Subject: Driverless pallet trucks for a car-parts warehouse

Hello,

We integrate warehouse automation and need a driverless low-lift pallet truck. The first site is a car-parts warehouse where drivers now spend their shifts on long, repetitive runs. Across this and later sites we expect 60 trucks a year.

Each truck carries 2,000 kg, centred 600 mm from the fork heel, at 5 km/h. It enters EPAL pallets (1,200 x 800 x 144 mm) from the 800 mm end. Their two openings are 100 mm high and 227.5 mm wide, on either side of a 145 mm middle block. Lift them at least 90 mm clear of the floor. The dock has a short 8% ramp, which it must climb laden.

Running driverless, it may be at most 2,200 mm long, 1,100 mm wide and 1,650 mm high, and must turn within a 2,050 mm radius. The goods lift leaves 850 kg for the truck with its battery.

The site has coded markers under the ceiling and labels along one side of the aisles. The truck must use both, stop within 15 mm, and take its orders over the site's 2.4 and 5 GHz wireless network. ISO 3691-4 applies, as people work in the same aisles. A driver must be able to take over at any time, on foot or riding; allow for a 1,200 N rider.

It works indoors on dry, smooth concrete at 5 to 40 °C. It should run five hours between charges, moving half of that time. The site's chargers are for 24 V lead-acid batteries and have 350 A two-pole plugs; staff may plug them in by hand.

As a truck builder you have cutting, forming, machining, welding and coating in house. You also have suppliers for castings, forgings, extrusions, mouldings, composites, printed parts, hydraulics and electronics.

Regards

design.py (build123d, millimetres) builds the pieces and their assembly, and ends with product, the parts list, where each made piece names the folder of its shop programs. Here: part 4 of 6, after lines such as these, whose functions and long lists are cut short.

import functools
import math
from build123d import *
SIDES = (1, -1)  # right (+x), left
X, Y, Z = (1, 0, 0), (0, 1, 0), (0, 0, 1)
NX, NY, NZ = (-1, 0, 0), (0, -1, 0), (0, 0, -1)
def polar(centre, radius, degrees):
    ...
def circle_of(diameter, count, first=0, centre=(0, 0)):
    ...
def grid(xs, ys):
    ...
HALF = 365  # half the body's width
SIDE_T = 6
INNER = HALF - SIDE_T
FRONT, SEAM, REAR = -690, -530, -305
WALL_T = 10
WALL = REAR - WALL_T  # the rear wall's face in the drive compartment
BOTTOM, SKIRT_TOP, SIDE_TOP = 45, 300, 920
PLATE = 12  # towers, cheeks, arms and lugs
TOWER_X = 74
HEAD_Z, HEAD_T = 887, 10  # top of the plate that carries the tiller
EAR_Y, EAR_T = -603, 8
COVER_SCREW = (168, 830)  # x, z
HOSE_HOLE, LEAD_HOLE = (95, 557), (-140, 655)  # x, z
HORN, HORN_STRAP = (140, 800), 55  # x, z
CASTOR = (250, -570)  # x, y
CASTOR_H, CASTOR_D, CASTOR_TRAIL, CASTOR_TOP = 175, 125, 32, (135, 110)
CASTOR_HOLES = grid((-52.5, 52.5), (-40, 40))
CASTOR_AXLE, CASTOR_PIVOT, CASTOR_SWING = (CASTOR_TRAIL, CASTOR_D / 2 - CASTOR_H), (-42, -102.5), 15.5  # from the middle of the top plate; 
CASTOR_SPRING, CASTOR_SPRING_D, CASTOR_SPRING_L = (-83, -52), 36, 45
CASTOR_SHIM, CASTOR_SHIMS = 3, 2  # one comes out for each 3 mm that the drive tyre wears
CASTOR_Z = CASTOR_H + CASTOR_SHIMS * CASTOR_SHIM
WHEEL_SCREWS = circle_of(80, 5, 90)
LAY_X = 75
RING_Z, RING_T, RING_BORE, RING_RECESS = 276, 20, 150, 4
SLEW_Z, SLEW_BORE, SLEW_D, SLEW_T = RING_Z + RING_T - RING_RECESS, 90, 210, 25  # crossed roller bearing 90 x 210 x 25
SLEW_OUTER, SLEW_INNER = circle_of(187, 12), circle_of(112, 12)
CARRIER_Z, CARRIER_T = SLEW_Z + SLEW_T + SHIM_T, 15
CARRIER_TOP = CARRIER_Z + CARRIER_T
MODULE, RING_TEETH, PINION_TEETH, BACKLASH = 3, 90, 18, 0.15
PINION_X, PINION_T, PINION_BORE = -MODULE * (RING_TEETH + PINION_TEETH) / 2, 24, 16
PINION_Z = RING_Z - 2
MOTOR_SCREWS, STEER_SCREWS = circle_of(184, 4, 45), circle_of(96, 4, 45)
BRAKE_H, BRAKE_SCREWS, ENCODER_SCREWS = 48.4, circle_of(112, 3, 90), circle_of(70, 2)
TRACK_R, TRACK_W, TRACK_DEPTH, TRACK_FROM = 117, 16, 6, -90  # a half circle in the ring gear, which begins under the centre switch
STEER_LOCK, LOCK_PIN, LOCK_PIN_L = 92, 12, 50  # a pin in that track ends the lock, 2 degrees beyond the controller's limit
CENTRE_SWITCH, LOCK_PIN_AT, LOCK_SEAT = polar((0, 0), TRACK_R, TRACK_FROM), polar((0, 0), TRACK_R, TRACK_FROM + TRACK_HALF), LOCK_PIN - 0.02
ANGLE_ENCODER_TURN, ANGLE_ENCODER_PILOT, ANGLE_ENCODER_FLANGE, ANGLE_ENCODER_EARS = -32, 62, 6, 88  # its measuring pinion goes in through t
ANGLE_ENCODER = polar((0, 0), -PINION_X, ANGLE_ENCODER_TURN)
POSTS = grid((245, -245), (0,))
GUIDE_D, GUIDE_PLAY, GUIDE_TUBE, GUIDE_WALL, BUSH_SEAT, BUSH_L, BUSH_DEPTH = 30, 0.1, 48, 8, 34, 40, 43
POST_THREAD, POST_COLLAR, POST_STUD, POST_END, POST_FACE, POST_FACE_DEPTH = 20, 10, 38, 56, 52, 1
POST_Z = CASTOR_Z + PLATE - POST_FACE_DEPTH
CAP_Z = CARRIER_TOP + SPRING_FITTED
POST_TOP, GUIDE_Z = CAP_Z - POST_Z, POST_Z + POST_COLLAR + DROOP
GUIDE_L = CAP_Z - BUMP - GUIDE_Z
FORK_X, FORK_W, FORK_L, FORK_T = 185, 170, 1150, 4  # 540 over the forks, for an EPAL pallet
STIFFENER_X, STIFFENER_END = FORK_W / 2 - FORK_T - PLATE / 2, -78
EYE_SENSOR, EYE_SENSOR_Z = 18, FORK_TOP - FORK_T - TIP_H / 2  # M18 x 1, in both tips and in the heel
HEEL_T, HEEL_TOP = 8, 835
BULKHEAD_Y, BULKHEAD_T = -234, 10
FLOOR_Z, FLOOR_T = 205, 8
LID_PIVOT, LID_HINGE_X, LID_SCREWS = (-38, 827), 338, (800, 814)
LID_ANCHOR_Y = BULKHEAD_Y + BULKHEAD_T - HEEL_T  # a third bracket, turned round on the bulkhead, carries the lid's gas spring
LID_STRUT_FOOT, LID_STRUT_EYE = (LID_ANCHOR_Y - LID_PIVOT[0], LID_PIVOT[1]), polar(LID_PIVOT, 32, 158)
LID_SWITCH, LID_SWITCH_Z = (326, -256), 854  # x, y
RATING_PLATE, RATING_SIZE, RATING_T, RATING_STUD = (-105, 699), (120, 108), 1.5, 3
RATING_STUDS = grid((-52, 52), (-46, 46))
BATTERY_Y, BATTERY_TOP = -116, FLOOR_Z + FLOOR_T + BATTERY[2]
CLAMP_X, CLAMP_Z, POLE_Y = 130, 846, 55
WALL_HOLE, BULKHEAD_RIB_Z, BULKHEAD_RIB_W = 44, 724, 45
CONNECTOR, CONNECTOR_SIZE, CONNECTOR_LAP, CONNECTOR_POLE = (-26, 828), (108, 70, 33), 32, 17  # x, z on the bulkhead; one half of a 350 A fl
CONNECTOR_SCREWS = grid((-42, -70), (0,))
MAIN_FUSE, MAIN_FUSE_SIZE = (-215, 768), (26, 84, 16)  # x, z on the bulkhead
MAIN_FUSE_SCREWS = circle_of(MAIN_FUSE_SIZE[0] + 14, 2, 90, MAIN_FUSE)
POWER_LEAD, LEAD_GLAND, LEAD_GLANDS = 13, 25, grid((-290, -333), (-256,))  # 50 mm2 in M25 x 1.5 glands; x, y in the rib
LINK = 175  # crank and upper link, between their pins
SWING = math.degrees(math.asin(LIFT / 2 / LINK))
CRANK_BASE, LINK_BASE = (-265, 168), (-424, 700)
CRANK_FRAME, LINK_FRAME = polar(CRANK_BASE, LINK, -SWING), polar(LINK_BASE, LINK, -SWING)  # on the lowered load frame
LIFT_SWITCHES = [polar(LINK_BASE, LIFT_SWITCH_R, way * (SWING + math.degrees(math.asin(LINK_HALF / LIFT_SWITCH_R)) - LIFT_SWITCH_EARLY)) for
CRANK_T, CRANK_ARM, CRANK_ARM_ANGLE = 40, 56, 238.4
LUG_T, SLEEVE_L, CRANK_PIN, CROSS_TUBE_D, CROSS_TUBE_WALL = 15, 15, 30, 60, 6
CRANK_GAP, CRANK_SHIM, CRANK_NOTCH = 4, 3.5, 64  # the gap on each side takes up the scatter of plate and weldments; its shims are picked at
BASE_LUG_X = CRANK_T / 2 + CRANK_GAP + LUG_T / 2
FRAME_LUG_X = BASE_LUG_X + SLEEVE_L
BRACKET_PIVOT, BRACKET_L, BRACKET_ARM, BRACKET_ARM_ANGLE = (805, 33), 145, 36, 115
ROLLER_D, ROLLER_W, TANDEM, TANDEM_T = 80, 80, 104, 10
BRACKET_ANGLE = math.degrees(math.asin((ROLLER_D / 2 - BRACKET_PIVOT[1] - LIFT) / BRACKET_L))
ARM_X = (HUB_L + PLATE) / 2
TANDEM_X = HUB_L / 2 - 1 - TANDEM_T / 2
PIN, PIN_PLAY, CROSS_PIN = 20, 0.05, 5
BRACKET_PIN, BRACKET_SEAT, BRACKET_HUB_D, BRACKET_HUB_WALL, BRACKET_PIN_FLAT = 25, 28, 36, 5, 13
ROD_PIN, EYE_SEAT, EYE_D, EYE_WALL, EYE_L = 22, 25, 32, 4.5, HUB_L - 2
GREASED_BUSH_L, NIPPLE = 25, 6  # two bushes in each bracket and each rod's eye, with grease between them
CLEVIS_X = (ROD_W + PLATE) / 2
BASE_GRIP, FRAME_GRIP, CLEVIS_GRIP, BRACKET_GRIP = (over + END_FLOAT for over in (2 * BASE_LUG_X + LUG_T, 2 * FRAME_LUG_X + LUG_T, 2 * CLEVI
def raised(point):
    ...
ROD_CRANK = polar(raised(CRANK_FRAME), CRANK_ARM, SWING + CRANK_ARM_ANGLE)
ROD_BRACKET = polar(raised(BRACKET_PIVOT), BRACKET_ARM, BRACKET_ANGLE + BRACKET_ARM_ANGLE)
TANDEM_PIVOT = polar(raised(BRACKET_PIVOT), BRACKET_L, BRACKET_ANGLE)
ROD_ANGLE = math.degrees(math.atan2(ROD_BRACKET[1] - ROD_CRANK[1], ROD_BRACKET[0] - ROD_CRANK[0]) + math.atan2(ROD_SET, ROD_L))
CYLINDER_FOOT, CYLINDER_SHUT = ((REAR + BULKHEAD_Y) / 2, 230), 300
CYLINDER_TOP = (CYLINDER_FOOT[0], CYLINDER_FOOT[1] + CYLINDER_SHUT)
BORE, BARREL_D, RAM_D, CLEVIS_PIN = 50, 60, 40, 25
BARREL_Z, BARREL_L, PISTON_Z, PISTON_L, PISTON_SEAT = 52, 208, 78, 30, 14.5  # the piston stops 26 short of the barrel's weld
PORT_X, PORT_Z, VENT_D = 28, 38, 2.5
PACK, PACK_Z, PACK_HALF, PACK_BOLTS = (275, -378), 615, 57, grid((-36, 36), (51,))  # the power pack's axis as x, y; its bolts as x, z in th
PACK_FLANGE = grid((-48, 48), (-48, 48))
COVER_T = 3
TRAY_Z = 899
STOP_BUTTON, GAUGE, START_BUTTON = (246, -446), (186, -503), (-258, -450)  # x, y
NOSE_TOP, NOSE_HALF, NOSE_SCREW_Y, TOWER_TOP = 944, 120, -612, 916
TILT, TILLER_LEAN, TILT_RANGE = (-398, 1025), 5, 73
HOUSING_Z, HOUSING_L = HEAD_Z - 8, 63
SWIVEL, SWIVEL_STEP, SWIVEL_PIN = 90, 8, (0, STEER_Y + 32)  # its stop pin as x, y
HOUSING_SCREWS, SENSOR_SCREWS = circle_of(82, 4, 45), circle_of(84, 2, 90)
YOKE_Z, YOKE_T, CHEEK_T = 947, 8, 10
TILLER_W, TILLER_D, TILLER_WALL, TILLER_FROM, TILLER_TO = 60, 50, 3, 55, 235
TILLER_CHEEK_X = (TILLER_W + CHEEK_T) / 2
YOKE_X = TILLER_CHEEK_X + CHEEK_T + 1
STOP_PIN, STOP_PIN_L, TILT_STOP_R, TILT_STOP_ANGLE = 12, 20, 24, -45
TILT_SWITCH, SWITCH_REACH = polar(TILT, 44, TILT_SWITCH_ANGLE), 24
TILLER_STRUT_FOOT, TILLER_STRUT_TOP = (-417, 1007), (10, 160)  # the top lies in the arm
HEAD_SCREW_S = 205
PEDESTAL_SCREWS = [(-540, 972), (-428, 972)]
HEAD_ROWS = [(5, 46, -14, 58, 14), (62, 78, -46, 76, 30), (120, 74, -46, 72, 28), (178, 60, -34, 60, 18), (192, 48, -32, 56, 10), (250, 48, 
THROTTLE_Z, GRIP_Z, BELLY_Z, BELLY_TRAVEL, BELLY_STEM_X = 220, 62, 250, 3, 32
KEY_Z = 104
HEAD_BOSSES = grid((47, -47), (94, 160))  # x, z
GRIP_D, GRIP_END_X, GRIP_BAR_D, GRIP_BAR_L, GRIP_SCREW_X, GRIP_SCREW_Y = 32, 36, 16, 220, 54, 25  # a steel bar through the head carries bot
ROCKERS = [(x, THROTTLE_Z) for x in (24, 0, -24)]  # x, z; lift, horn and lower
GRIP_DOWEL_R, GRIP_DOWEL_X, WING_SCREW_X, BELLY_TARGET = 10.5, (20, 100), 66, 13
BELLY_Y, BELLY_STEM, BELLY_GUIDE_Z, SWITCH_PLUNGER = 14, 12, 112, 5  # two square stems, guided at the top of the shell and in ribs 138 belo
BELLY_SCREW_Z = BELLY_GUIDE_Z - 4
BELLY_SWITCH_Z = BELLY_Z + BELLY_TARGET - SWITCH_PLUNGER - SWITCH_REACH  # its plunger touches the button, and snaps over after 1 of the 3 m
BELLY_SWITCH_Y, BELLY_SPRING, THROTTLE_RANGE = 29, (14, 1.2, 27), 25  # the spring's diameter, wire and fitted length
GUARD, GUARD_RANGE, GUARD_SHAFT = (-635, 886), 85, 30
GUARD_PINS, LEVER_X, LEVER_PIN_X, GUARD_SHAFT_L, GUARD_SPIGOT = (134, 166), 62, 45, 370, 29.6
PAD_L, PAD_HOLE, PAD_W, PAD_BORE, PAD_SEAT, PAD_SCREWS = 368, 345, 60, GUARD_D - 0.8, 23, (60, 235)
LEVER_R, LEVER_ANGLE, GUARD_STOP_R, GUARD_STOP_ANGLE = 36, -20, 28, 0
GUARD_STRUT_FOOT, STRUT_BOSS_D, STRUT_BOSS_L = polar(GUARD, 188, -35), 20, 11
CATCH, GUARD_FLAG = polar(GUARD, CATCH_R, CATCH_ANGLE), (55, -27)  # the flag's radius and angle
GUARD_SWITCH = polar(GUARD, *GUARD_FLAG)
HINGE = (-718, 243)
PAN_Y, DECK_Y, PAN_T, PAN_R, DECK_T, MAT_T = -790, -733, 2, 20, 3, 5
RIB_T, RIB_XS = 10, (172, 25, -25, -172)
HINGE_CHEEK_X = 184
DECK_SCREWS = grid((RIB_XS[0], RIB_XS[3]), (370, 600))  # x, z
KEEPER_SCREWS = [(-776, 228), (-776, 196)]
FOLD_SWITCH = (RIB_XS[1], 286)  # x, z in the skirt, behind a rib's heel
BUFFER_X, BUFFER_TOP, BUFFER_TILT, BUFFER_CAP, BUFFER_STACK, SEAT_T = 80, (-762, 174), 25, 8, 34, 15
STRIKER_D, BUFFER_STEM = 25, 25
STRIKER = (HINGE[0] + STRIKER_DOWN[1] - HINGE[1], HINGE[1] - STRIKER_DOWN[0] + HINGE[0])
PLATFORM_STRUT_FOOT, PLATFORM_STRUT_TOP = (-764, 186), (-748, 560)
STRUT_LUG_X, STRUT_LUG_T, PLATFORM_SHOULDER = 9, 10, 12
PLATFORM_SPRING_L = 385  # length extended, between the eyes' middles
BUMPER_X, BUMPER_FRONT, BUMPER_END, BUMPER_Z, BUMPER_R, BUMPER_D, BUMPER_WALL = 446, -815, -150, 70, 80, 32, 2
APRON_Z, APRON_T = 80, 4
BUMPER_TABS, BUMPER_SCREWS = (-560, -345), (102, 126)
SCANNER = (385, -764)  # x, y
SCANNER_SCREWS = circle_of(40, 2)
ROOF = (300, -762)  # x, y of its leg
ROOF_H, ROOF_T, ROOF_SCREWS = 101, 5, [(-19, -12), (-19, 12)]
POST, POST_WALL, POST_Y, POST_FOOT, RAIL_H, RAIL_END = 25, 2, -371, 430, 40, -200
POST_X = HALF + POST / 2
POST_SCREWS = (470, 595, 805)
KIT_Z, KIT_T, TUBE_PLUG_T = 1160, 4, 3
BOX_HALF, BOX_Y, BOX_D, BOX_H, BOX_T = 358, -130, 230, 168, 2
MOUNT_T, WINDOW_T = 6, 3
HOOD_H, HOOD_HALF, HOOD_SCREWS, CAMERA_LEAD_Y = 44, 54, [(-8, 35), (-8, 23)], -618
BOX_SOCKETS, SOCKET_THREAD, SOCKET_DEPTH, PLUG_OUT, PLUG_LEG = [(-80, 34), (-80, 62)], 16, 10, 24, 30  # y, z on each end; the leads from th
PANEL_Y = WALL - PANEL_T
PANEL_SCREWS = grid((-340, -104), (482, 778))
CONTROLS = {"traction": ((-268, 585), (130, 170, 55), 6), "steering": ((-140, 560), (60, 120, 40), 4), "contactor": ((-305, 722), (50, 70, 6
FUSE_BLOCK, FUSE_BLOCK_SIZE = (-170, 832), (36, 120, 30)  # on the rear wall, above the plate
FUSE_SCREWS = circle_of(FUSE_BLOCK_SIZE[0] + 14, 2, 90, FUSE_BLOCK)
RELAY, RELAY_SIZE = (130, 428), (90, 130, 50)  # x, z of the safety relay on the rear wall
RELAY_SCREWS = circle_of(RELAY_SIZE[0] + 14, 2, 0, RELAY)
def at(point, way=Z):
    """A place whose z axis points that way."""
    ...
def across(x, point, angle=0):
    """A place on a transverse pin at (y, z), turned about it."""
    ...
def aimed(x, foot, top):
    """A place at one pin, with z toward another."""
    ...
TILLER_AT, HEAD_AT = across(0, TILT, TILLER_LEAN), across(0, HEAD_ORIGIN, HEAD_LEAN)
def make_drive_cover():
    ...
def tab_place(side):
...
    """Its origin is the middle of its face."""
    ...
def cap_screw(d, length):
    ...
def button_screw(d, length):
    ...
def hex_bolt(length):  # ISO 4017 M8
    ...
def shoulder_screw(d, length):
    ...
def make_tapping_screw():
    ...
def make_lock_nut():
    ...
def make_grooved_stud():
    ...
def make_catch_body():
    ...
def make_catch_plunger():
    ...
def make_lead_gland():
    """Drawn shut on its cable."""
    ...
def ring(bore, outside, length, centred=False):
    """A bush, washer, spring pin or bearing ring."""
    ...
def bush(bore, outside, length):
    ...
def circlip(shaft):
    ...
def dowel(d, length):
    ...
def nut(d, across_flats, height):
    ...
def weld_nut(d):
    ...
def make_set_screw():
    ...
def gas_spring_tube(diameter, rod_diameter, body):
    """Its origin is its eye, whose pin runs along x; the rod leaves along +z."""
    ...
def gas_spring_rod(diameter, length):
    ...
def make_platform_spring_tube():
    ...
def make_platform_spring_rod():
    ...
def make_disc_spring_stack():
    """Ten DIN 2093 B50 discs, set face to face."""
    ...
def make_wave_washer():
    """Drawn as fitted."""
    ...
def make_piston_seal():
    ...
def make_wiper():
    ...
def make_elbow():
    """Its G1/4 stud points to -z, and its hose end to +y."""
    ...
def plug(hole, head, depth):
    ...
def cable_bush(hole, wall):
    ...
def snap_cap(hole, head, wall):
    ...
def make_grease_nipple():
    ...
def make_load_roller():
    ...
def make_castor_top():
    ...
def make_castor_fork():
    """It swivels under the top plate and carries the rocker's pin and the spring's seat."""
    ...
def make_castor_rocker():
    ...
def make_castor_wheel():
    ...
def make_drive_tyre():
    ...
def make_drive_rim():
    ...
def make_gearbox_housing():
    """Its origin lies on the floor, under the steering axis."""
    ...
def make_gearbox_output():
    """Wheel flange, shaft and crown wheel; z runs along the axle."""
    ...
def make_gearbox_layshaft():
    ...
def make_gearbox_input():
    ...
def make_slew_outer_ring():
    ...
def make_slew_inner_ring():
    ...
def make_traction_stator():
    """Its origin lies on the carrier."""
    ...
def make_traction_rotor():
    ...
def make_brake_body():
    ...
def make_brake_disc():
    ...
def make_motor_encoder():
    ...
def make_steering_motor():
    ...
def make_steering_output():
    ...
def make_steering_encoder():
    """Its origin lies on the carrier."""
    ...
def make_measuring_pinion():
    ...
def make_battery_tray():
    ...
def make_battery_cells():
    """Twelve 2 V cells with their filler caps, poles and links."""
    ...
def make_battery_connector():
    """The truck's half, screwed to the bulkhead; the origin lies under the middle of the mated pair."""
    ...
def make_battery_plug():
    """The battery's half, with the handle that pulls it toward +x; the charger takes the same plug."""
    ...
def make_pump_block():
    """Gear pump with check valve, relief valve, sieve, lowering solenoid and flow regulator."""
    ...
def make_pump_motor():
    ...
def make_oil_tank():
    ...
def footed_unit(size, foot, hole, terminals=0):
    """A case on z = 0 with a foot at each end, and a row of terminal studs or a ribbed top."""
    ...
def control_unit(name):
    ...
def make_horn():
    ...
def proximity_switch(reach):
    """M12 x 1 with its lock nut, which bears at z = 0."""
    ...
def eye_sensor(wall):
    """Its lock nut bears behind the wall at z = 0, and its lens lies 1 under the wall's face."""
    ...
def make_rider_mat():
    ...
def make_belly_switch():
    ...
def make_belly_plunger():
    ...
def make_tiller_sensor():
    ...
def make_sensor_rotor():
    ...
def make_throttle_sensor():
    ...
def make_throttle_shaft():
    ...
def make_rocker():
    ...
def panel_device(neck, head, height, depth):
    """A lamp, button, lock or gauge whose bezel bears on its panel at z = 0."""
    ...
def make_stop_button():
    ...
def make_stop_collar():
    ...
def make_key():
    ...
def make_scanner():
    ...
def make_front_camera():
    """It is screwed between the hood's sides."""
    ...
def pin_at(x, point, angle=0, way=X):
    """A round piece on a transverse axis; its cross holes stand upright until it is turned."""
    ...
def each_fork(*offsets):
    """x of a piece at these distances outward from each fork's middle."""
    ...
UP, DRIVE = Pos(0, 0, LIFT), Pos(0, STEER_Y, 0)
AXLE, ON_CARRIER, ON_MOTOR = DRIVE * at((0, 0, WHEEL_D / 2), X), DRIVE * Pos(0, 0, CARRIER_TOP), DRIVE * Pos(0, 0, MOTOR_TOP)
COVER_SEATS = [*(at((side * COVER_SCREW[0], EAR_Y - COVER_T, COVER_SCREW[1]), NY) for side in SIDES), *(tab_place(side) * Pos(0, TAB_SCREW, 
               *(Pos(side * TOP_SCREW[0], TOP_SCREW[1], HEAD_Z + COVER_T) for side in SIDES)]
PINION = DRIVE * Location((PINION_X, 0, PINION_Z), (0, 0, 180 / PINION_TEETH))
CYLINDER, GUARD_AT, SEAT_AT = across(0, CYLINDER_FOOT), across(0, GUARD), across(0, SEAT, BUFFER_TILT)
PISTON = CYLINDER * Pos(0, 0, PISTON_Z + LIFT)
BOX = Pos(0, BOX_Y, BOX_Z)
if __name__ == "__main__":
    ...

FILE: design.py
    MOUNT, BOX_LID, HOOD = BOX * Pos(0, 0, BOX_T + MOUNT_T), BOX * Pos(0, 0, BOX_H + BOX_T), Pos(0, NOSE_SCREW_Y, NOSE_TOP)
    ROOFS = [Location((side * ROOF[0], ROOF[1], APRON_Z + APRON_T), (0, 0, 90 - 90 * side)) for side in SIDES]
    OUT = {1: X, -1: NX}
    ROLLERS = [(x, (TANDEM_PIVOT[0] + way * TANDEM / 2, TANDEM_PIVOT[1])) for x in each_fork(0) for way in (-1, 1)]
    CASTORS = [Pos(side * CASTOR[0], CASTOR[1], CASTOR_H) for side in SIDES]
    ANGLE_ENCODER_AT = ON_CARRIER * Location((*ANGLE_ENCODER, 0), (0, 0, ANGLE_ENCODER_TURN))
    SOCKETS = [BOX * at((side * BOX_HALF, *spot), OUT[side]) for side in SIDES for spot in BOX_SOCKETS]  # feed, reset, CAN, camera
    ROD_PIN_TURN, LID_STRUT_X, SLEEVE_X = BRACKET_ANGLE + BRACKET_ARM_ANGLE, LID_HINGE_X + PLATE / 2 + 4, FRAME_LUG_X - (LUG_T + SLEEVE_L) / 2 - CRANK_SHIM
    CLEVIS_HALF, BASE_HALF, FRAME_HALF = CLEVIS_GRIP / 2, BASE_GRIP / 2, FRAME_GRIP / 2
    PIVOTS = [(0, LINK_BASE), (0, raised(LINK_FRAME))]
    CLEVISES = [*((-side, side * FORK_X, ROD_CRANK) for side in SIDES), (-1, 0, CYLINDER_FOOT), (-1, 0, raised(CYLINDER_TOP))]  # side of the head, middle, pin
    TILLER_STRUT_EYE = tuple((TILLER_AT * Pos(0, *TILLER_STRUT_TOP)).position)[1:]
    GUARD_STRUT_EYE, GUARD_STRUT_X = polar(GUARD, LEVER_R, LEVER_ANGLE), LEVER_X - STRUT_LUG_X - 0.5
    CONNECTOR_AT, MAIN_FUSE_AT = (UP * at((x, BULKHEAD_Y, z), NY) for x, z in (CONNECTOR, MAIN_FUSE))
    CATCH_AT, BELLY_SWITCH_AT = pin_at(-TOWER_X - PLATE / 2, CATCH, way=NX), HEAD_AT * at((0, BELLY_SWITCH_Y, BELLY_SWITCH_Z), NZ)
    RATING_AT, SENSOR_AT = pin_at(HALF, raised(RATING_PLATE)), DRIVE * at((0, 0, HEAD_Z - HEAD_T), NZ)

    def several(piece, places):
        return [place * piece for place in places]

    def on_panel(name):
        x, z = CONTROLS[name][0]
        return at((x, PANEL_Y, z), NY)

    assembly = Compound(children=[
        Pos(0, REAR, 0) * make_rear_wall(),  # Rear wall-1
        Pos() * make_skirt(),  # Skirt-1
        *several(make_side_plate(), [Pos(side * (HALF - SIDE_T / 2), 0, 0) for side in SIDES]),  # Side plate
        *several(make_spring_shelf(), [Location((0, 0, SKIRT_TOP - PLATE / 2), (0, turn, 0)) for turn in (0, 180)]),  # Spring shelf
        *several(make_castor_plate(), [Location((0, 0, CASTOR_Z + PLATE / 2), (0, turn, 0)) for turn in (0, 180)]),  # Castor plate
        *several(make_tower(), [Pos(side * TOWER_X, 0, 0) for side in SIDES]),  # Tower
        Pos(0, 0, HEAD_Z) * make_head_plate(),  # Head plate-1
        *several(make_cover_ear(), [Location((0, EAR_Y, COVER_SCREW[1]), (0, turn, 0)) for turn in (0, 180)]),  # Cover ear
        *several(make_cover_tab(), [tab_place(side) for side in SIDES]),  # Cover tab
        *several(make_crank_lug(), [Pos(x, 0, 0) for x in each_fork(BASE_LUG_X, -BASE_LUG_X)]),  # Crank lug
        *several(make_cylinder_lug(), [across(side * CLEVIS_X, pin, turn) for pin, turn in ((CYLINDER_FOOT, 0), (raised(CYLINDER_TOP), 180)) for side in SIDES]),  # Cylinder lug
        *several(make_hinge_cheek(), [Pos(side * HINGE_CHEEK_X, 0, 0) for side in SIDES]),  # Hinge cheek
        SEAT_AT * make_buffer_seat(),  # Buffer seat-1
        Pos((PLATFORM_SHOULDER + STRUT_LUG_T) / 2, 0, 0) * make_strut_lug(),  # Strut lug-1
        *several(make_castor_shim(), [castor * Pos(0, 0, k * CASTOR_SHIM) for castor in CASTORS for k in range(CASTOR_SHIMS)]),  # Castor shim
        *several(make_castor_top(), CASTORS),  # Castor top
        *several(make_castor_fork(), CASTORS),  # Castor fork
        *several(make_castor_rocker(), CASTORS),  # Castor rocker
        *several(ring(13, CASTOR_SPRING_D, CASTOR_SPRING_L), [castor * at((0, *CASTOR_SPRING), Y) for castor in CASTORS]),  # Castor spring
        *several(make_castor_wheel(), [castor * pin_at(0, CASTOR_AXLE) for castor in CASTORS]),  # Castor wheel
        *several(cap_screw(8, 25), [castor * at((x, y, -5), NZ) for castor in CASTORS for x, y in CASTOR_HOLES]),  # Castor screw
        DRIVE * make_gearbox_housing(),  # Gearbox housing-1
        DRIVE * make_gearbox_input(),  # Gearbox input-1
        DRIVE * Pos(LAY_X, 0, 0) * make_gearbox_layshaft(),  # Gearbox layshaft-1
        AXLE * make_gearbox_output(),  # Gearbox output-1
        AXLE * make_drive_rim(),  # Drive rim-1
        AXLE * make_drive_tyre(),  # Drive tyre-1
        *several(cap_screw(12, 30), [AXLE * at((x, y, 8), NZ) for x, y in WHEEL_SCREWS]),  # Wheel screw
        DRIVE * Pos(0, 0, RING_Z) * make_ring_gear(),  # Ring gear-1
        DRIVE * Pos(0, 0, SLEW_Z) * make_slew_outer_ring(),  # Slewing outer ring-1
        DRIVE * Pos(0, 0, SLEW_Z) * make_slew_inner_ring(),  # Slewing inner ring-1
        *several(cap_screw(8, 45), [DRIVE * Pos(x, y, SLEW_Z + SLEW_T - 8.5) for x, y in SLEW_OUTER]),  # Outer ring screw
        DRIVE * Pos(0, 0, SLEW_Z + SLEW_T) * make_slew_shim(),  # Slew shim-1
        DRIVE * Pos(0, 0, CARRIER_Z) * make_drive_carrier(),  # Drive carrier-1
        *several(cap_screw(8, 40), [ON_CARRIER * Pos(x, y) for x, y in SLEW_INNER]),  # Inner ring screw
        ON_CARRIER * make_traction_stator(),  # Traction stator-1
        ON_CARRIER * make_traction_rotor(),  # Traction rotor-1
        *several(cap_screw(8, 25), [ON_CARRIER * Pos(x, y, 14) for x, y in MOTOR_SCREWS]),  # Flange screw
        ON_MOTOR * make_brake_body(),  # Brake body-1
        ON_MOTOR * make_brake_disc(),  # Brake disc-1
        *several(cap_screw(6, 60), [ON_MOTOR * Pos(x, y, BRAKE_H) for x, y in BRAKE_SCREWS]),  # Brake screw
        ON_MOTOR * Pos(0, 0, BRAKE_H) * make_motor_encoder(),  # Motor encoder-1
        *several(cap_screw(3, 10), [ON_MOTOR * Pos(x, y, BRAKE_H + 3) for x, y in ENCODER_SCREWS]),  # Encoder screw
        ON_CARRIER * Pos(PINION_X, 0) * make_steering_motor(),  # Steering motor-1
        PINION * Pos(0, 0, CARRIER_TOP - PINION_Z) * make_steering_output(),  # Steering output-1
        *several(cap_screw(6, 20), [ON_CARRIER * Pos(PINION_X + x, y, 10) for x, y in STEER_SCREWS]),  # Steering screw
        PINION * make_steering_pinion(),  # Steering pinion-1
        PINION * Pos(0, 0, -2) * ring(6.6, 22, 2),  # Pinion washer-1
        PINION * at((0, 0, -2), NZ) * cap_screw(6, 16),  # Pinion screw-1
        ON_CARRIER * Pos(*CENTRE_SWITCH) * proximity_switch(CARRIER_TOP - RING_Z - RING_T - 2),  # Centre switch-1
        DRIVE * Pos(*LOCK_PIN_AT, RING_Z + RING_T - TRACK_DEPTH + 1) * dowel(LOCK_PIN, LOCK_PIN_L),  # Steering stop pin-1
        ANGLE_ENCODER_AT * make_steering_encoder(),  # Steering encoder-1
        ANGLE_ENCODER_AT * Rot(0, 0, 180 / PINION_TEETH) * make_measuring_pinion(),  # Measuring pinion-1
        *several(cap_screw(6, 16), [ANGLE_ENCODER_AT * Pos(x, y, ANGLE_ENCODER_FLANGE) for x, y in circle_of(ANGLE_ENCODER_EARS, 2, 90)]),  # Steering encoder screw
        *several(make_guide_sleeve(), [DRIVE * Pos(x, y, GUIDE_Z) for x, y in POSTS]),  # Guide sleeve
        *several(bush(GUIDE_D, BUSH_SEAT, BUSH_L), [DRIVE * Pos(x, y, GUIDE_Z + z) for z in (GUIDE_L - BUSH_DEPTH + BUSH_L / 2, BUSH_DEPTH - BUSH_L / 2) for x, y in POSTS]),  # Guide bush
        *several(make_spring_post(), [DRIVE * Pos(x, y, POST_Z) for x, y in POSTS]),  # Spring post
        *several(make_suspension_spring(), [ON_CARRIER * Pos(x, y) for x, y in POSTS]),  # Suspension spring
        *several(make_spring_cap(), [DRIVE * Pos(x, y, CAP_Z) for x, y in POSTS]),  # Spring cap
        *several(make_lock_nut(), [DRIVE * Pos(x, y, CAP_Z + SIDE_T) for x, y in POSTS]),  # Preload nut
        *several(make_lock_nut(), [DRIVE * at((x, y, CASTOR_Z + POST_FACE_DEPTH), NZ) for x, y in POSTS]),  # Post nut
        UP * make_heel_plate(),  # Heel plate-1
        UP * Pos(0, BULKHEAD_Y, 0) * make_bulkhead(),  # Bulkhead-1
        UP * Pos(0, 0, BULKHEAD_RIB_Z) * make_bulkhead_rib(),  # Bulkhead rib-1
        *several(cable_bush(WALL_HOLE, WALL_T), [at((x, REAR, z), Y) for x, z in (HOSE_HOLE, LEAD_HOLE)]),  # Wall bush
        UP * Pos(0, 0, FLOOR_Z) * make_battery_floor(),  # Battery floor-1
        UP * Pos(SIDE_T / 2 - HALF, 0, 0) * make_housing_side(),  # Housing side-1
        UP * Pos(HALF - SIDE_T / 2, 0, 0) * make_housing_side_right(),  # Housing side right-1
        RATING_AT * make_rating_plate(),  # Rating plate-1
        *several(make_grooved_stud(), [RATING_AT * Pos(x, y, RATING_T) for x, y in RATING_STUDS]),  # Plate stud
        *several(snap_cap(40, 46, SIDE_T), [pin_at(side * HALF, raised(CRANK_FRAME), way=OUT[side]) for side in SIDES]),  # Access cap
        *several(make_fork(), [UP * Pos(x, 0, 0) for x in each_fork(0)]),  # Fork
        *several(make_fork_tip(), [UP * Pos(x, 0, 0) for x in each_fork(0)]),  # Fork tip
        *several(eye_sensor(FORK_T), [UP * at((x, FORK_L - FORK_T, EYE_SENSOR_Z), NY) for x in each_fork(0)]),  # Tip sensor
        UP * at((0, -HEEL_T, EYE_SENSOR_Z), NY) * eye_sensor(HEEL_T),  # Pallet sensor-1
        *several(make_fork_stiffener(), [UP * Pos(x, 0, 0) for x in each_fork(STIFFENER_X, -STIFFENER_X)]),  # Fork stiffener
        *several(make_frame_lug(), [UP * Pos(x, 0, 0) for x in each_fork(FRAME_LUG_X, -FRAME_LUG_X)]),  # Frame lug
        *several(make_root_tie(), [UP * Pos(x, 0, 0) for x in each_fork(FRAME_LUG_X + LUG_T, -FRAME_LUG_X - LUG_T)]),  # Root tie
        *several(make_link_lug(), [UP * Pos(side * TOWER_X, 0, 0) for side in SIDES]),  # Link lug
        UP * Pos(0, BATTERY_Y, FLOOR_Z + FLOOR_T) * make_battery_tray(),  # Battery tray-1
        UP * Pos(0, BATTERY_Y, FLOOR_Z + FLOOR_T) * make_battery_cells(),  # Battery cells-1
        *several(make_battery_clamp(), [UP * Pos(side * CLAMP_X, BULKHEAD_Y + BULKHEAD_T, BATTERY_TOP) for side in SIDES]),  # Battery clamp
        *several(hex_bolt(16), [UP * at((side * CLAMP_X, BULKHEAD_Y + BULKHEAD_T + KIT_T, CLAMP_Z), Y) for side in SIDES]),  # Clamp bolt
        UP * make_battery_lid(),  # Battery lid-1
        *several(make_lid_lug(), [UP * Pos(side * (LID_HINGE_X - PLATE / 2 - 4), 0, 0) for side in SIDES]),  # Lid lug
        *several(make_lid_bracket(), [UP * Pos(side * LID_HINGE_X, 0, 0) for side in SIDES]),  # Lid bracket
        *several(shoulder_screw(6, 8), [pin_at(side * (LID_HINGE_X - PLATE / 2 - 8), raised(LID_PIVOT), way=OUT[-side]) for side in SIDES]),  # Lid pivot screw
        *several(button_screw(6, 16), [UP * at((side * LID_HINGE_X, 0, z), Y) for side in SIDES for z in LID_SCREWS]),  # Lid screw
        UP * Location((LID_HINGE_X, LID_ANCHOR_Y, 0), (0, 0, 180)) * make_lid_bracket(),  # Lid bracket-3
        *several(button_screw(6, 16), [UP * at((LID_HINGE_X, BULKHEAD_Y, z), NY) for z in LID_SCREWS]),  # Bulkhead screw
        UP * Pos(LID_HINGE_X, 0, 0) * make_lid_lever(),  # Lid lever-1
        UP * aimed(LID_STRUT_X, LID_STRUT_FOOT, LID_STRUT_EYE) * gas_spring_tube(15, 6, 95),  # Lid gas spring tube-1
        UP * aimed(LID_STRUT_X, LID_STRUT_EYE, LID_STRUT_FOOT) * gas_spring_rod(6, 105),  # Lid gas spring rod-1
        *several(shoulder_screw(6, 8), [UP * pin_at(LID_STRUT_X + 4, eye) for eye in (LID_STRUT_FOOT, LID_STRUT_EYE)]),  # Lid eye screw
        UP * Pos(0, 0, LID_SWITCH_Z) * make_switch_tab(),  # Switch tab-1
        CONNECTOR_AT * make_battery_connector(),  # Battery connector-1
        CONNECTOR_AT * make_battery_plug(),  # Battery plug-1
        *several(button_screw(6, 40), [CONNECTOR_AT * Pos(x, y, CONNECTOR_SIZE[2] - 2) for x, y in CONNECTOR_SCREWS]),  # Connector screw
        MAIN_FUSE_AT * Rot(0, 0, 90) * footed_unit(MAIN_FUSE_SIZE, 5, 5.5, 2),  # Main fuse-1
        *several(cap_screw(5, 12), [UP * at((x, BULKHEAD_Y - 5, z), NY) for x, z in MAIN_FUSE_SCREWS]),  # Holder screw
        *several(make_lead_gland(), [UP * at((x, y, BULKHEAD_RIB_Z), NZ) for x, y in LEAD_GLANDS]),  # Lead gland
        *several(make_crank_plate(), [across(x, CRANK_BASE, SWING) for x in each_fork(0)]),  # Crank plate
        across(0, CRANK_BASE, SWING) * at((0, LINK / 2, -13), X) * make_cross_tube(),  # Cross tube-1
        *several(bush(CRANK_PIN, 34, CRANK_T), [pin_at(x, pin) for x in each_fork(0) for pin in (CRANK_BASE, raised(CRANK_FRAME))]),  # Crank bush
        *several(bush(CLEVIS_PIN, 28, CRANK_T), [pin_at(x, ROD_CRANK) for x in each_fork(0)]),  # Rod bush
        *several(make_crank_sleeve(), [pin_at(x, raised(CRANK_FRAME)) for x in each_fork(SLEEVE_X, -SLEEVE_X)]),  # Crank sleeve
        *several(ring(CRANK_PIN, 42, CRANK_SHIM, True), [pin_at(x + side * (lug - (LUG_T + CRANK_SHIM) / 2), pin) for lug, pin in ((BASE_LUG_X, CRANK_BASE), (FRAME_LUG_X, raised(CRANK_FRAME))) for x in each_fork(0) for side in SIDES]),  # Crank shim
        *several(make_crank_base_pin(), [pin_at(side * (FORK_X - BASE_HALF), CRANK_BASE, way=OUT[-side]) for side in SIDES]),  # Crank base pin
        *several(make_crank_frame_pin(), [pin_at(side * (FORK_X + FRAME_HALF), raised(CRANK_FRAME), way=OUT[side]) for side in SIDES]),  # Crank frame pin
        *several(circlip(CRANK_PIN), [pin_at(side * (FORK_X + BASE_HALF), CRANK_BASE, way=OUT[side]) for side in SIDES]),  # Crank circlip
        *several(circlip(CRANK_PIN), [pin_at(side * (FORK_X - FRAME_HALF), raised(CRANK_FRAME), way=OUT[-side]) for side in SIDES]),  # Crank circlip
        *several(make_clevis_pin(), [pin_at(x + side * CLEVIS_HALF, pin, way=OUT[side]) for side, x, pin in CLEVISES]),  # Clevis pin
        *several(circlip(CLEVIS_PIN), [pin_at(x - side * CLEVIS_HALF, pin, way=OUT[-side]) for side, x, pin in CLEVISES]),  # Clevis circlip
        *several(make_push_bar(), [across(x, ROD_BRACKET, ROD_ANGLE) * Pos(0, -EYE_D / 2, 0) for x in each_fork(0)]),  # Push bar
        *several(make_rod_cheek(), [across(x, ROD_CRANK, ROD_ANGLE) for x in each_fork(CLEVIS_X, -CLEVIS_X)]),  # Rod cheek
        *several(make_rod_eye(), [pin_at(x, ROD_BRACKET, ROD_ANGLE) for x in each_fork(0)]),  # Rod eye
        *several(bush(ROD_PIN, EYE_SEAT, GREASED_BUSH_L), [pin_at(x + side * (EYE_L - GREASED_BUSH_L) / 2, ROD_BRACKET) for x in each_fork(0) for side in SIDES]),  # Eye bush
        *several(make_rod_pin(), [pin_at(x, ROD_BRACKET, ROD_PIN_TURN) for x in each_fork(0)]),  # Rod pin
        *several(make_bracket_arm(), [across(x, raised(BRACKET_PIVOT), BRACKET_ANGLE) for x in each_fork(ARM_X, -ARM_X)]),  # Bracket arm
        *several(make_bracket_hub(), [pin_at(x, raised(BRACKET_PIVOT), BRACKET_ANGLE) for x in each_fork(0)]),  # Bracket hub
        *several(bush(BRACKET_PIN, BRACKET_SEAT, GREASED_BUSH_L), [pin_at(x + side * (ARM_X + (PLATE - GREASED_BUSH_L) / 2), raised(BRACKET_PIVOT)) for x in each_fork(0) for side in SIDES]),  # Bracket bush
        *several(make_bracket_pin(), [pin_at(x + BRACKET_GRIP / 2, raised(BRACKET_PIVOT)) for x in each_fork(0)]),  # Bracket pin
        *several(circlip(BRACKET_PIN), [pin_at(x - BRACKET_GRIP / 2, raised(BRACKET_PIVOT), way=NX) for x in each_fork(0)]),  # Bracket circlip
        *several(make_grease_nipple(), [across(x, raised(BRACKET_PIVOT), BRACKET_ANGLE) * at((0, BRACKET_HUB_D / 2, 0), Y) for x in each_fork(0)]),  # Grease nipple
        *several(make_grease_nipple(), [across(x, ROD_BRACKET, ROD_ANGLE) * at((0, EYE_D / 2, 0), Y) for x in each_fork(0)]),  # Grease nipple
        *several(make_link_arm(), [across(side * ARM_X, LINK_BASE, SWING) for side in SIDES]),  # Link arm
        *several(make_link_hub(), [pin_at(*pivot) for pivot in PIVOTS]),  # Link hub
        *several(make_pivot_pin(), [pin_at(*pivot) for pivot in PIVOTS]),  # Pivot pin
        *several(bush(PIN, 23, PLATE), [pin_at(side * TOWER_X, pin) for _, pin in PIVOTS for side in SIDES]),  # Pivot bush
        *several(make_tandem_plate(), [across(x, TANDEM_PIVOT) for x in each_fork(TANDEM_X, -TANDEM_X)]),  # Tandem plate
        *several(bush(PIN, 23, TANDEM_T), [pin_at(x, TANDEM_PIVOT) for x in each_fork(TANDEM_X, -TANDEM_X)]),  # Tandem bush
        *several(make_tandem_pin(), [pin_at(x, TANDEM_PIVOT, BRACKET_ANGLE) for x in each_fork(0)]),  # Tandem pin
        *several(make_roller_axle(), [pin_at(*roller) for roller in ROLLERS]),  # Roller axle
        *several(make_load_roller(), [pin_at(*roller) for roller in ROLLERS]),  # Load roller
        *several(ring(28.7, 47, 14), [pin_at(x + side * ROLLER_W / 2, axle, way=OUT[-side]) for x, axle in ROLLERS for side in SIDES]),  # Roller bearing outer ring
        *several(ring(PIN, 28.6, 14), [pin_at(x + side * ROLLER_W / 2, axle, way=OUT[-side]) for x, axle in ROLLERS for side in SIDES]),  # Roller bearing inner ring
        *several(make_roller_spacer(), [pin_at(x + side * ROLLER_W / 2, axle, way=OUT[side]) for x, axle in ROLLERS for side in SIDES]),  # Roller spacer
        *several(bush(3, CROSS_PIN, 30), [across(*pivot) for pivot in PIVOTS]),  # Hub roll pin
        *several(bush(3, CROSS_PIN, 30), [across(x, TANDEM_PIVOT, BRACKET_ANGLE) for x in each_fork(ARM_X, -ARM_X)]),  # Arm roll pin
        *several(bush(3, CROSS_PIN, 30), [across(x, ROD_BRACKET, ROD_PIN_TURN) for x in each_fork(ARM_X, -ARM_X)]),  # Rod roll pin
        *several(bush(3, CROSS_PIN, 36), [across(x + side * math.copysign(TANDEM_X, x), axle) for x, axle in ROLLERS for side in SIDES]),  # Axle roll pin
        CYLINDER * make_cylinder_foot(),  # Cylinder foot-1
        CYLINDER * Pos(0, 0, BARREL_Z) * make_cylinder_barrel(),  # Cylinder barrel-1
        CYLINDER * Pos(0, 0, BARREL_Z + BARREL_L) * make_cylinder_gland(),  # Cylinder gland-1
        CYLINDER * Pos(0, 0, BARREL_Z + BARREL_L + 5) * make_wiper(),  # Wiper-1
        CYLINDER * at((PORT_X, 0, PORT_Z), X) * make_elbow(),  # Elbow-1
        PISTON * make_piston(),  # Piston-1
        PISTON * Pos(0, 0, 7) * make_piston_seal(),  # Piston seal-1
        PISTON * at((0, 0, PISTON_SEAT), NZ) * ring(12.2, 17.9, 1.5),  # Sealing washer-1
        PISTON * at((0, 0, PISTON_SEAT - 1.5), NZ) * cap_screw(12, 30),  # Piston screw-1
        PISTON * Pos(0, 0, PISTON_L) * make_ram(),  # Ram-1
        Pos(*PACK, PACK_Z) * make_pump_block(),  # Pump block-1
        Pos(*PACK, PACK_Z) * make_pump_motor(),  # Pump motor-1
        Pos(*PACK, PACK_Z) * make_oil_tank(),  # Oil tank-1
        *several(cap_screw(6, 16), [Pos(*PACK, PACK_Z) * at((x, y, z), way) for z, way in ((66, Z), (-6, NZ)) for x, y in PACK_FLANGE]),  # Pack screw
        *several(cap_screw(8, 130), [Pos(*PACK, PACK_Z) * at((x, -PACK_HALF, z), NY) for x, z in PACK_BOLTS]),  # Pack bolt
        Pos(0, WALL, 0) * make_control_plate(),  # Control plate-1
        *several(cap_screw(6, 16), [at((x, PANEL_Y, z), NY) for x, z in PANEL_SCREWS]),  # Plate screw
        on_panel("traction") * control_unit("traction"),  # Traction controller-1
        on_panel("steering") * control_unit("steering"),  # Steering controller-1
        on_panel("contactor") * control_unit("contactor"),  # Main contactor-1
        on_panel("key relay") * control_unit("key relay"),  # Key relay-1
        *several(cap_screw(5, 12), [at((x, PANEL_Y - 5, z), NY) for x, z in control_screws()]),  # Control screw
        at((FUSE_BLOCK[0], WALL, FUSE_BLOCK[1]), NY) * Rot(0, 0, 90) * footed_unit(FUSE_BLOCK_SIZE, 5, 5.5, 6),  # Fuse block-1
        *several(cap_screw(5, 12), [at((x, WALL - 5, z), NY) for x, z in FUSE_SCREWS]),  # Block screw
        at((RELAY[0], WALL, RELAY[1]), NY) * footed_unit(RELAY_SIZE, 5, 5.5, 2),  # Safety relay-1
        *several(cap_screw(5, 12), [at((x, WALL - 5, z), NY) for x, z in RELAY_SCREWS]),  # Block screw
        at((HORN[0], WALL, HORN[1] - HORN_STRAP), NY) * make_horn(),  # Horn-1
        at((HORN[0], WALL - 3, HORN[1]), NY) * cap_screw(6, 12),  # Strap screw-1
        *several(proximity_switch(PLATE - 0.5), [pin_at(-side * (TOWER_X + PLATE / 2), spot, way=OUT[-side]) for side, spot in zip(SIDES, LIFT_SWITCHES)]),  # Limit switch
        UP * at((*LID_SWITCH, LID_SWITCH_Z), NZ) * proximity_switch(PLATE - 0.5),  # Limit switch-3
        pin_at(-TOWER_X - PLATE / 2, GUARD_SWITCH, way=NX) * proximity_switch(PLATE - 0.5),  # Limit switch-4
        at((FOLD_SWITCH[0], FRONT + SIDE_T, FOLD_SWITCH[1]), Y) * proximity_switch(SIDE_T - 1),  # Fold switch-1
        Pos() * make_drive_cover(),  # Drive cover-1
        Pos() * make_top_cover(),  # Top cover-1
        *several(ring(6.4, 18, 1.6), COVER_SEATS),  # Cover washer
        *several(button_screw(6, 12), [seat * Pos(0, 0, 1.6) for seat in COVER_SEATS]),  # Cover screw

        Pos(*STOP_BUTTON, TRAY_Z) * make_stop_collar(),  # Stop collar-1
        Pos(*STOP_BUTTON, TRAY_Z + 2) * make_stop_button(),  # Stop button-1
        Pos(*START_BUTTON, TRAY_Z) * panel_device(22, 30, 14, 40),  # Start button-1
        Pos(*GAUGE, TRAY_Z) * panel_device(52, 60, 8, 45),  # Battery gauge-1
        at((*GAUGE, TRAY_Z - COVER_T), NZ) * ring(52, 62, 8),  # Ring nut-1
        *several(nut(22, 27, 6), [at((*spot, TRAY_Z - COVER_T), NZ) for spot in (STOP_BUTTON, START_BUTTON)]),  # Panel nut
        Pos() * make_nose(),  # Nose-1
        HOOD * make_camera_hood(),  # Camera hood-1
        *several(button_screw(6, 40), [HOOD * Pos(side * TOWER_X, 0, BOX_T) for side in SIDES]),  # Nose screw
        HOOD * make_front_camera(),  # Front camera-1
        *several(button_screw(4, 8), [HOOD * at((side * (HOOD_HALF + BOX_T), *spot), OUT[side]) for side in SIDES for spot in HOOD_SCREWS]),  # Hood screw
        DRIVE * Pos(0, 0, HOUSING_Z) * make_tiller_housing(),  # Tiller housing-1
        *several(cap_screw(6, 16), [DRIVE * Pos(x, y, HEAD_Z + 7) for x, y in HOUSING_SCREWS]),  # Housing screw
        *several(ring(32.1, 47, 12), [DRIVE * Pos(0, 0, z) for z in (HOUSING_Z, HOUSING_Z + HOUSING_L - 12)]),  # Spindle bearing outer ring
        *several(ring(25, 32, 12), [DRIVE * Pos(0, 0, z) for z in (HOUSING_Z, HOUSING_Z + HOUSING_L - 12)]),  # Spindle bearing inner ring
        DRIVE * Pos(0, 0, HOUSING_Z + HOUSING_L) * make_tiller_spindle(),  # Tiller spindle-1
        DRIVE * at((0, 0, HOUSING_Z), NZ) * circlip(25),  # Spindle circlip-1
        DRIVE * Pos(0, 0, HOUSING_Z + HOUSING_L) * make_wave_washer(),  # Wave washer-1
        DRIVE * at((0, 0, YOKE_Z), NZ) * make_friction_ring(),  # Friction ring-1
        SENSOR_AT * make_tiller_sensor(),  # Tiller sensor-1
        SENSOR_AT * make_sensor_rotor(),  # Tiller sensor rotor-1
        *several(cap_screw(4, 12), [DRIVE * at((x, y, HEAD_Z - HEAD_T - 4), NZ) for x, y in SENSOR_SCREWS]),  # Ear screw
        Pos(0, 0, YOKE_Z) * make_yoke_base(),  # Yoke base-1
        *several(make_yoke_cheek(), [Pos(side * YOKE_X, 0, 0) for side in SIDES]),  # Yoke cheek
        Pos(STRUT_LUG_X, 0, 0) * make_yoke_lug(),  # Yoke lug-1
        pin_at(STRUT_LUG_X - STRUT_LUG_T / 2, TILT_SWITCH, way=NX) * proximity_switch(SWITCH_REACH),  # Tilt switch-1
        *several(bush(12, 14, CHEEK_T), [pin_at(side * YOKE_X, TILT) for side in SIDES]),  # Yoke bush
        *several(dowel(STOP_PIN, STOP_PIN_L), [pin_at(side * (YOKE_X + CHEEK_T / 2), polar(TILT, TILT_STOP_R, TILT_STOP_ANGLE), way=OUT[-side]) for side in SIDES]),  # Stop pin
        pin_at(TOWER_X + PLATE / 2 - 1, polar(GUARD, GUARD_STOP_R, GUARD_STOP_ANGLE), way=NX) * dowel(STOP_PIN, STOP_PIN_L),  # Stop pin-3
        at((*SWIVEL_PIN, YOKE_Z + YOKE_T), NZ) * make_swivel_pin(),  # Swivel pin-1
        Pos() * make_pedestal_cover_right(),  # Pedestal cover right-1
        Pos() * make_pedestal_cover_left(),  # Pedestal cover left-1
        *several(button_screw(5, 12), [pin_at(side * (YOKE_X + CHEEK_T / 2 + 4), spot, way=OUT[side]) for side in SIDES for spot in PEDESTAL_SCREWS]),  # Pedestal screw
        TILLER_AT * make_tiller_arm(),  # Tiller arm-1
        *several(make_tiller_cheek(), [TILLER_AT * Pos(side * TILLER_CHEEK_X, 0, 0) for side in SIDES]),  # Tiller cheek
        *several(shoulder_screw(12, 12), [pin_at(side * (TILLER_CHEEK_X + CHEEK_T / 2 + 12), TILT, way=OUT[side]) for side in SIDES]),  # Tilt screw
        aimed(0, TILLER_STRUT_EYE, TILLER_STRUT_FOOT) * gas_spring_tube(15, 6, 95),  # Gas spring tube-1
        aimed(0, TILLER_STRUT_FOOT, TILLER_STRUT_EYE) * gas_spring_rod(6, 105),  # Gas spring rod-1
        aimed(GUARD_STRUT_X, GUARD_STRUT_FOOT, GUARD_STRUT_EYE) * gas_spring_tube(18, 8, 95),  # Guard gas spring tube-1
        aimed(GUARD_STRUT_X, GUARD_STRUT_EYE, GUARD_STRUT_FOOT) * gas_spring_rod(8, 105),  # Guard gas spring rod-1
        aimed(0, PLATFORM_STRUT_TOP, PLATFORM_STRUT_FOOT) * Rot(0, -90, 0) * make_platform_spring_tube(),  # Platform gas spring tube-1
        aimed(0, PLATFORM_STRUT_FOOT, PLATFORM_STRUT_TOP) * Rot(0, 90, 0) * Pos(-PLATFORM_SPRING_L, 0, 0) * make_platform_spring_rod(),  # Platform gas spring rod-1
        *several(shoulder_screw(6, 8), [pin_at(x - STRUT_LUG_T / 2 - 8, eye, way=NX) for x, eye in ((STRUT_LUG_X, TILLER_STRUT_FOOT), (LEVER_X, GUARD_STRUT_EYE))]),  # Eye screw
        pin_at(-PLATFORM_SHOULDER / 2, PLATFORM_STRUT_FOOT, way=NX) * shoulder_screw(8, PLATFORM_SHOULDER),  # Platform eye screw-1
        pin_at(TOWER_X - PLATE / 2 - STRUT_BOSS_L - 8, GUARD_STRUT_FOOT, way=NX) * shoulder_screw(6, 8),  # Anchor screw-1
        pin_at(TOWER_X - (PLATE + STRUT_BOSS_L) / 2, GUARD_STRUT_FOOT) * make_strut_spacer(),  # Strut spacer-1
        pin_at(0, TILLER_STRUT_EYE) * bush(3.6, 6, TILLER_W),  # Eye roll pin-1
        pin_at(0, PLATFORM_STRUT_TOP) * bush(5, 8, 2 * RIB_XS[1] + RIB_T),  # Platform roll pin-1
        HEAD_AT * make_head_front_shell(),  # Head front shell-1
        HEAD_AT * make_head_rear_shell(),  # Head rear shell-1
        *several(make_tapping_screw(), [HEAD_AT * at((x, 8, z), Y) for x, z in HEAD_BOSSES]),  # Shell screw
        *several(button_screw(5, 16), [TILLER_AT * at((side * 36, 0, HEAD_SCREW_S), OUT[side]) for side in SIDES]),  # Head screw
        *several(weld_nut(5), [TILLER_AT * at((side * (TILLER_W / 2 - TILLER_WALL), 0, HEAD_SCREW_S), OUT[-side]) for side in SIDES]),  # Head nut
        *several(make_grip(), [HEAD_AT * Rot(0, 0, turn) for turn in (0, 180)]),  # Grip
        *several(dowel(6, 80), [HEAD_AT * at((side * GRIP_DOWEL_X[0], 0, z), OUT[side]) for side in SIDES for _, z in grip_dowels()]),  # Grip dowel
        HEAD_AT * at((0, 0, GRIP_Z), X) * make_grip_bar(),  # Grip bar-1
        *several(ring(6.4, 12, 1.6), [HEAD_AT * at((side * GRIP_SCREW_X, GRIP_SCREW_Y, GRIP_Z), Y) for side in SIDES]),  # Grip washer
        *several(cap_screw(6, 35), [HEAD_AT * at((side * GRIP_SCREW_X, GRIP_SCREW_Y + 1.6, GRIP_Z), Y) for side in SIDES]),  # Grip screw
        *several(make_set_screw(), [HEAD_AT * at((side * WING_SCREW_X, 23, THROTTLE_Z), Y) for side in SIDES]),  # Wing screw
        HEAD_AT * Pos(0, 0, THROTTLE_Z) * make_throttle_sensor(),  # Throttle sensor-1
        HEAD_AT * Pos(0, 0, THROTTLE_Z) * make_throttle_shaft(),  # Throttle shaft-1
        HEAD_AT * Pos(0, 0, THROTTLE_Z) * make_throttle_wing_right(),  # Throttle wing right-1
        HEAD_AT * Pos(0, 0, THROTTLE_Z) * make_throttle_wing_left(),  # Throttle wing left-1
        HEAD_AT * Pos(0, 0, BELLY_Z) * make_belly_button(),  # Belly button-1
        HEAD_AT * Pos(0, BELLY_Y, BELLY_Z - 1) * make_belly_spring(),  # Belly spring-1
        *several(make_tapping_screw(), [HEAD_AT * at((side * BELLY_STEM_X, BELLY_Y - BELLY_STEM / 2, BELLY_SCREW_Z), NY) for side in SIDES]),  # Stem screw
        BELLY_SWITCH_AT * make_belly_switch(),  # Belly switch-1
        BELLY_SWITCH_AT * make_belly_plunger(),  # Belly switch plunger-1
        *several(make_rocker(), [HEAD_AT * at((x, 56, z), Y) for x, z in ROCKERS]),  # Rocker switch
        HEAD_AT * at((0, HEAD_ROWS[1][2], KEY_Z), NY) * panel_device(19, 32, 8, 30),  # Key switch-1
        HEAD_AT * at((0, HEAD_ROWS[1][2] + COVER_T, KEY_Z), Y) * nut(19, 22, 4),  # Key nut-1
        HEAD_AT * at((0, HEAD_ROWS[1][2] - 8, KEY_Z), NY) * make_key(),  # Key-1
        *several(bush(GUARD_SHAFT, 34, PLATE), [pin_at(side * TOWER_X, GUARD) for side in SIDES]),  # Guard bush
        pin_at(0, GUARD) * make_guard_shaft(),  # Guard shaft-1
        across(LEVER_X, GUARD) * make_guard_lever(),  # Guard lever-1
        across(-LEVER_X, GUARD) * make_guard_catch(),  # Guard catch-1
        *several(make_lever_hub(), [pin_at(side * LEVER_PIN_X, GUARD) for side in SIDES]),  # Lever hub
        CATCH_AT * make_catch_body(),  # Catch body-1
        CATCH_AT * make_catch_plunger(),  # Catch plunger-1
        GUARD_AT * make_guard_arm_right(),  # Guard arm right-1
        GUARD_AT * make_guard_arm_left(),  # Guard arm left-1
        *several(bush(5, 8, 36), [across(x, GUARD) for x in (*(side * x for side in SIDES for x in GUARD_PINS), LEVER_PIN_X, -LEVER_PIN_X)]),  # Guard roll pin
        *several(make_guard_pad(), [GUARD_AT * pad_place(side) for side in SIDES]),  # Guard pad
        *several(button_screw(5, 40), [GUARD_AT * pad_place(side) * at((PAD_SEAT, 0, z), X) for side in SIDES for z in PAD_SCREWS]),  # Pad screw
        Pos() * make_platform_pan(),  # Platform pan-1
        *several(make_platform_rib(), [Pos(x, 0, 0) for x in RIB_XS]),  # Platform rib
        *several(bush(PIN, 23, RIB_T), [pin_at(x, HINGE) for x in RIB_XS]),  # Rib bush
        *several(make_striker_bar(), [pin_at(side * (RIB_XS[1] + RIB_T / 2), STRIKER, way=OUT[side]) for side in SIDES]),  # Striker bar
        Pos(0, DECK_Y, 0) * make_platform_deck(),  # Platform deck-1
        Pos(0, DECK_Y + DECK_T, 0) * make_platform_mat(),  # Platform mat-1
        Pos(0, DECK_Y + DECK_T, 0) * make_rider_mat(),  # Rider mat-1
        *several(button_screw(5, 12), [at((x, DECK_Y + DECK_T, z), Y) for x, z in DECK_SCREWS]),  # Deck screw
        pin_at(0, HINGE) * make_hinge_shaft(),  # Hinge shaft-1
        *several(make_hinge_keeper(), [Pos(side * (HINGE_CHEEK_X + (PLATE + KIT_T) / 2), 0, 0) for side in SIDES]),  # Hinge keeper
        *several(hex_bolt(16), [pin_at(side * (HINGE_CHEEK_X + PLATE / 2 + KIT_T), spot, way=OUT[side]) for side in SIDES for spot in KEEPER_SCREWS]),  # Keeper bolt
        *several(make_disc_spring_stack(), [SEAT_AT * Pos(side * BUFFER_X, 0, 0) for side in SIDES]),  # Disc spring stack
        *several(make_buffer_plunger(), [across(side * BUFFER_X, BUFFER_TOP, BUFFER_TILT) for side in SIDES]),  # Buffer plunger
        *several(circlip(BUFFER_STEM), [SEAT_AT * at((side * BUFFER_X, 0, -SEAT_T), NZ) for side in SIDES]),  # Buffer circlip
        Pos(0, 0, BUMPER_Z) * make_bumper_tube(),  # Bumper tube-1
        Pos(0, 0, APRON_Z) * make_bumper_apron(),  # Bumper apron-1
        *several(make_bumper_tab(), [Pos(side * (HALF + SIDE_T / 2), y, 0) for side in SIDES for y in BUMPER_TABS]),  # Bumper tab
        *several(hex_bolt(20), [at((side * (HALF + SIDE_T), y, z), OUT[side]) for side in SIDES for y, z in grid(BUMPER_TABS, BUMPER_SCREWS)]),  # Bumper bolt
        *several(weld_nut(8), [at((side * INNER, y, z), OUT[-side]) for side in SIDES for y, z in grid(BUMPER_TABS, BUMPER_SCREWS)]),  # Bumper nut
        *several(plug(BUMPER_D - 2 * BUMPER_WALL, BUMPER_D, 14), [at((side * BUMPER_X, BUMPER_END, BUMPER_Z), Y) for side in SIDES]),  # Tube cap
        *several(make_scanner(), [Pos(side * SCANNER[0], SCANNER[1], APRON_Z + APRON_T) for side in SIDES]),  # Corner scanner
        *several(cap_screw(4, 12), [at((side * SCANNER[0] + x, SCANNER[1] + y, APRON_Z), NZ) for side in SIDES for x, y in SCANNER_SCREWS]),  # Apron screw
        *several(make_scanner_roof(), ROOFS),  # Scanner roof
        *several(button_screw(6, 16), [roof * Pos(x, y, ROOF_T) for roof in ROOFS for x, y in ROOF_SCREWS]),  # Roof screw
        *several(weld_nut(6), [roof * at((x, y, -APRON_T), NZ) for roof in ROOFS for x, y in ROOF_SCREWS]),  # Roof nut
        *several(make_kit_post(), [Location((side * POST_X, POST_Y, 0), (0, 0, 90 - 90 * side)) for side in SIDES]),  # Kit post
        *several(cap_screw(6, 8), [at((side * (HALF + POST_WALL), POST_Y, z), OUT[side]) for side in SIDES for z in POST_SCREWS]),  # Post screw
        *several(snap_cap(11, 14, POST_WALL), [at((side * (HALF + POST), POST_Y, z), OUT[side]) for side in SIDES for z in POST_SCREWS]),  # Post cap
        *several(make_kit_rail(), [Pos(side * POST_X, RAIL_END, KIT_Z - RAIL_H / 2) for side in SIDES]),  # Kit rail
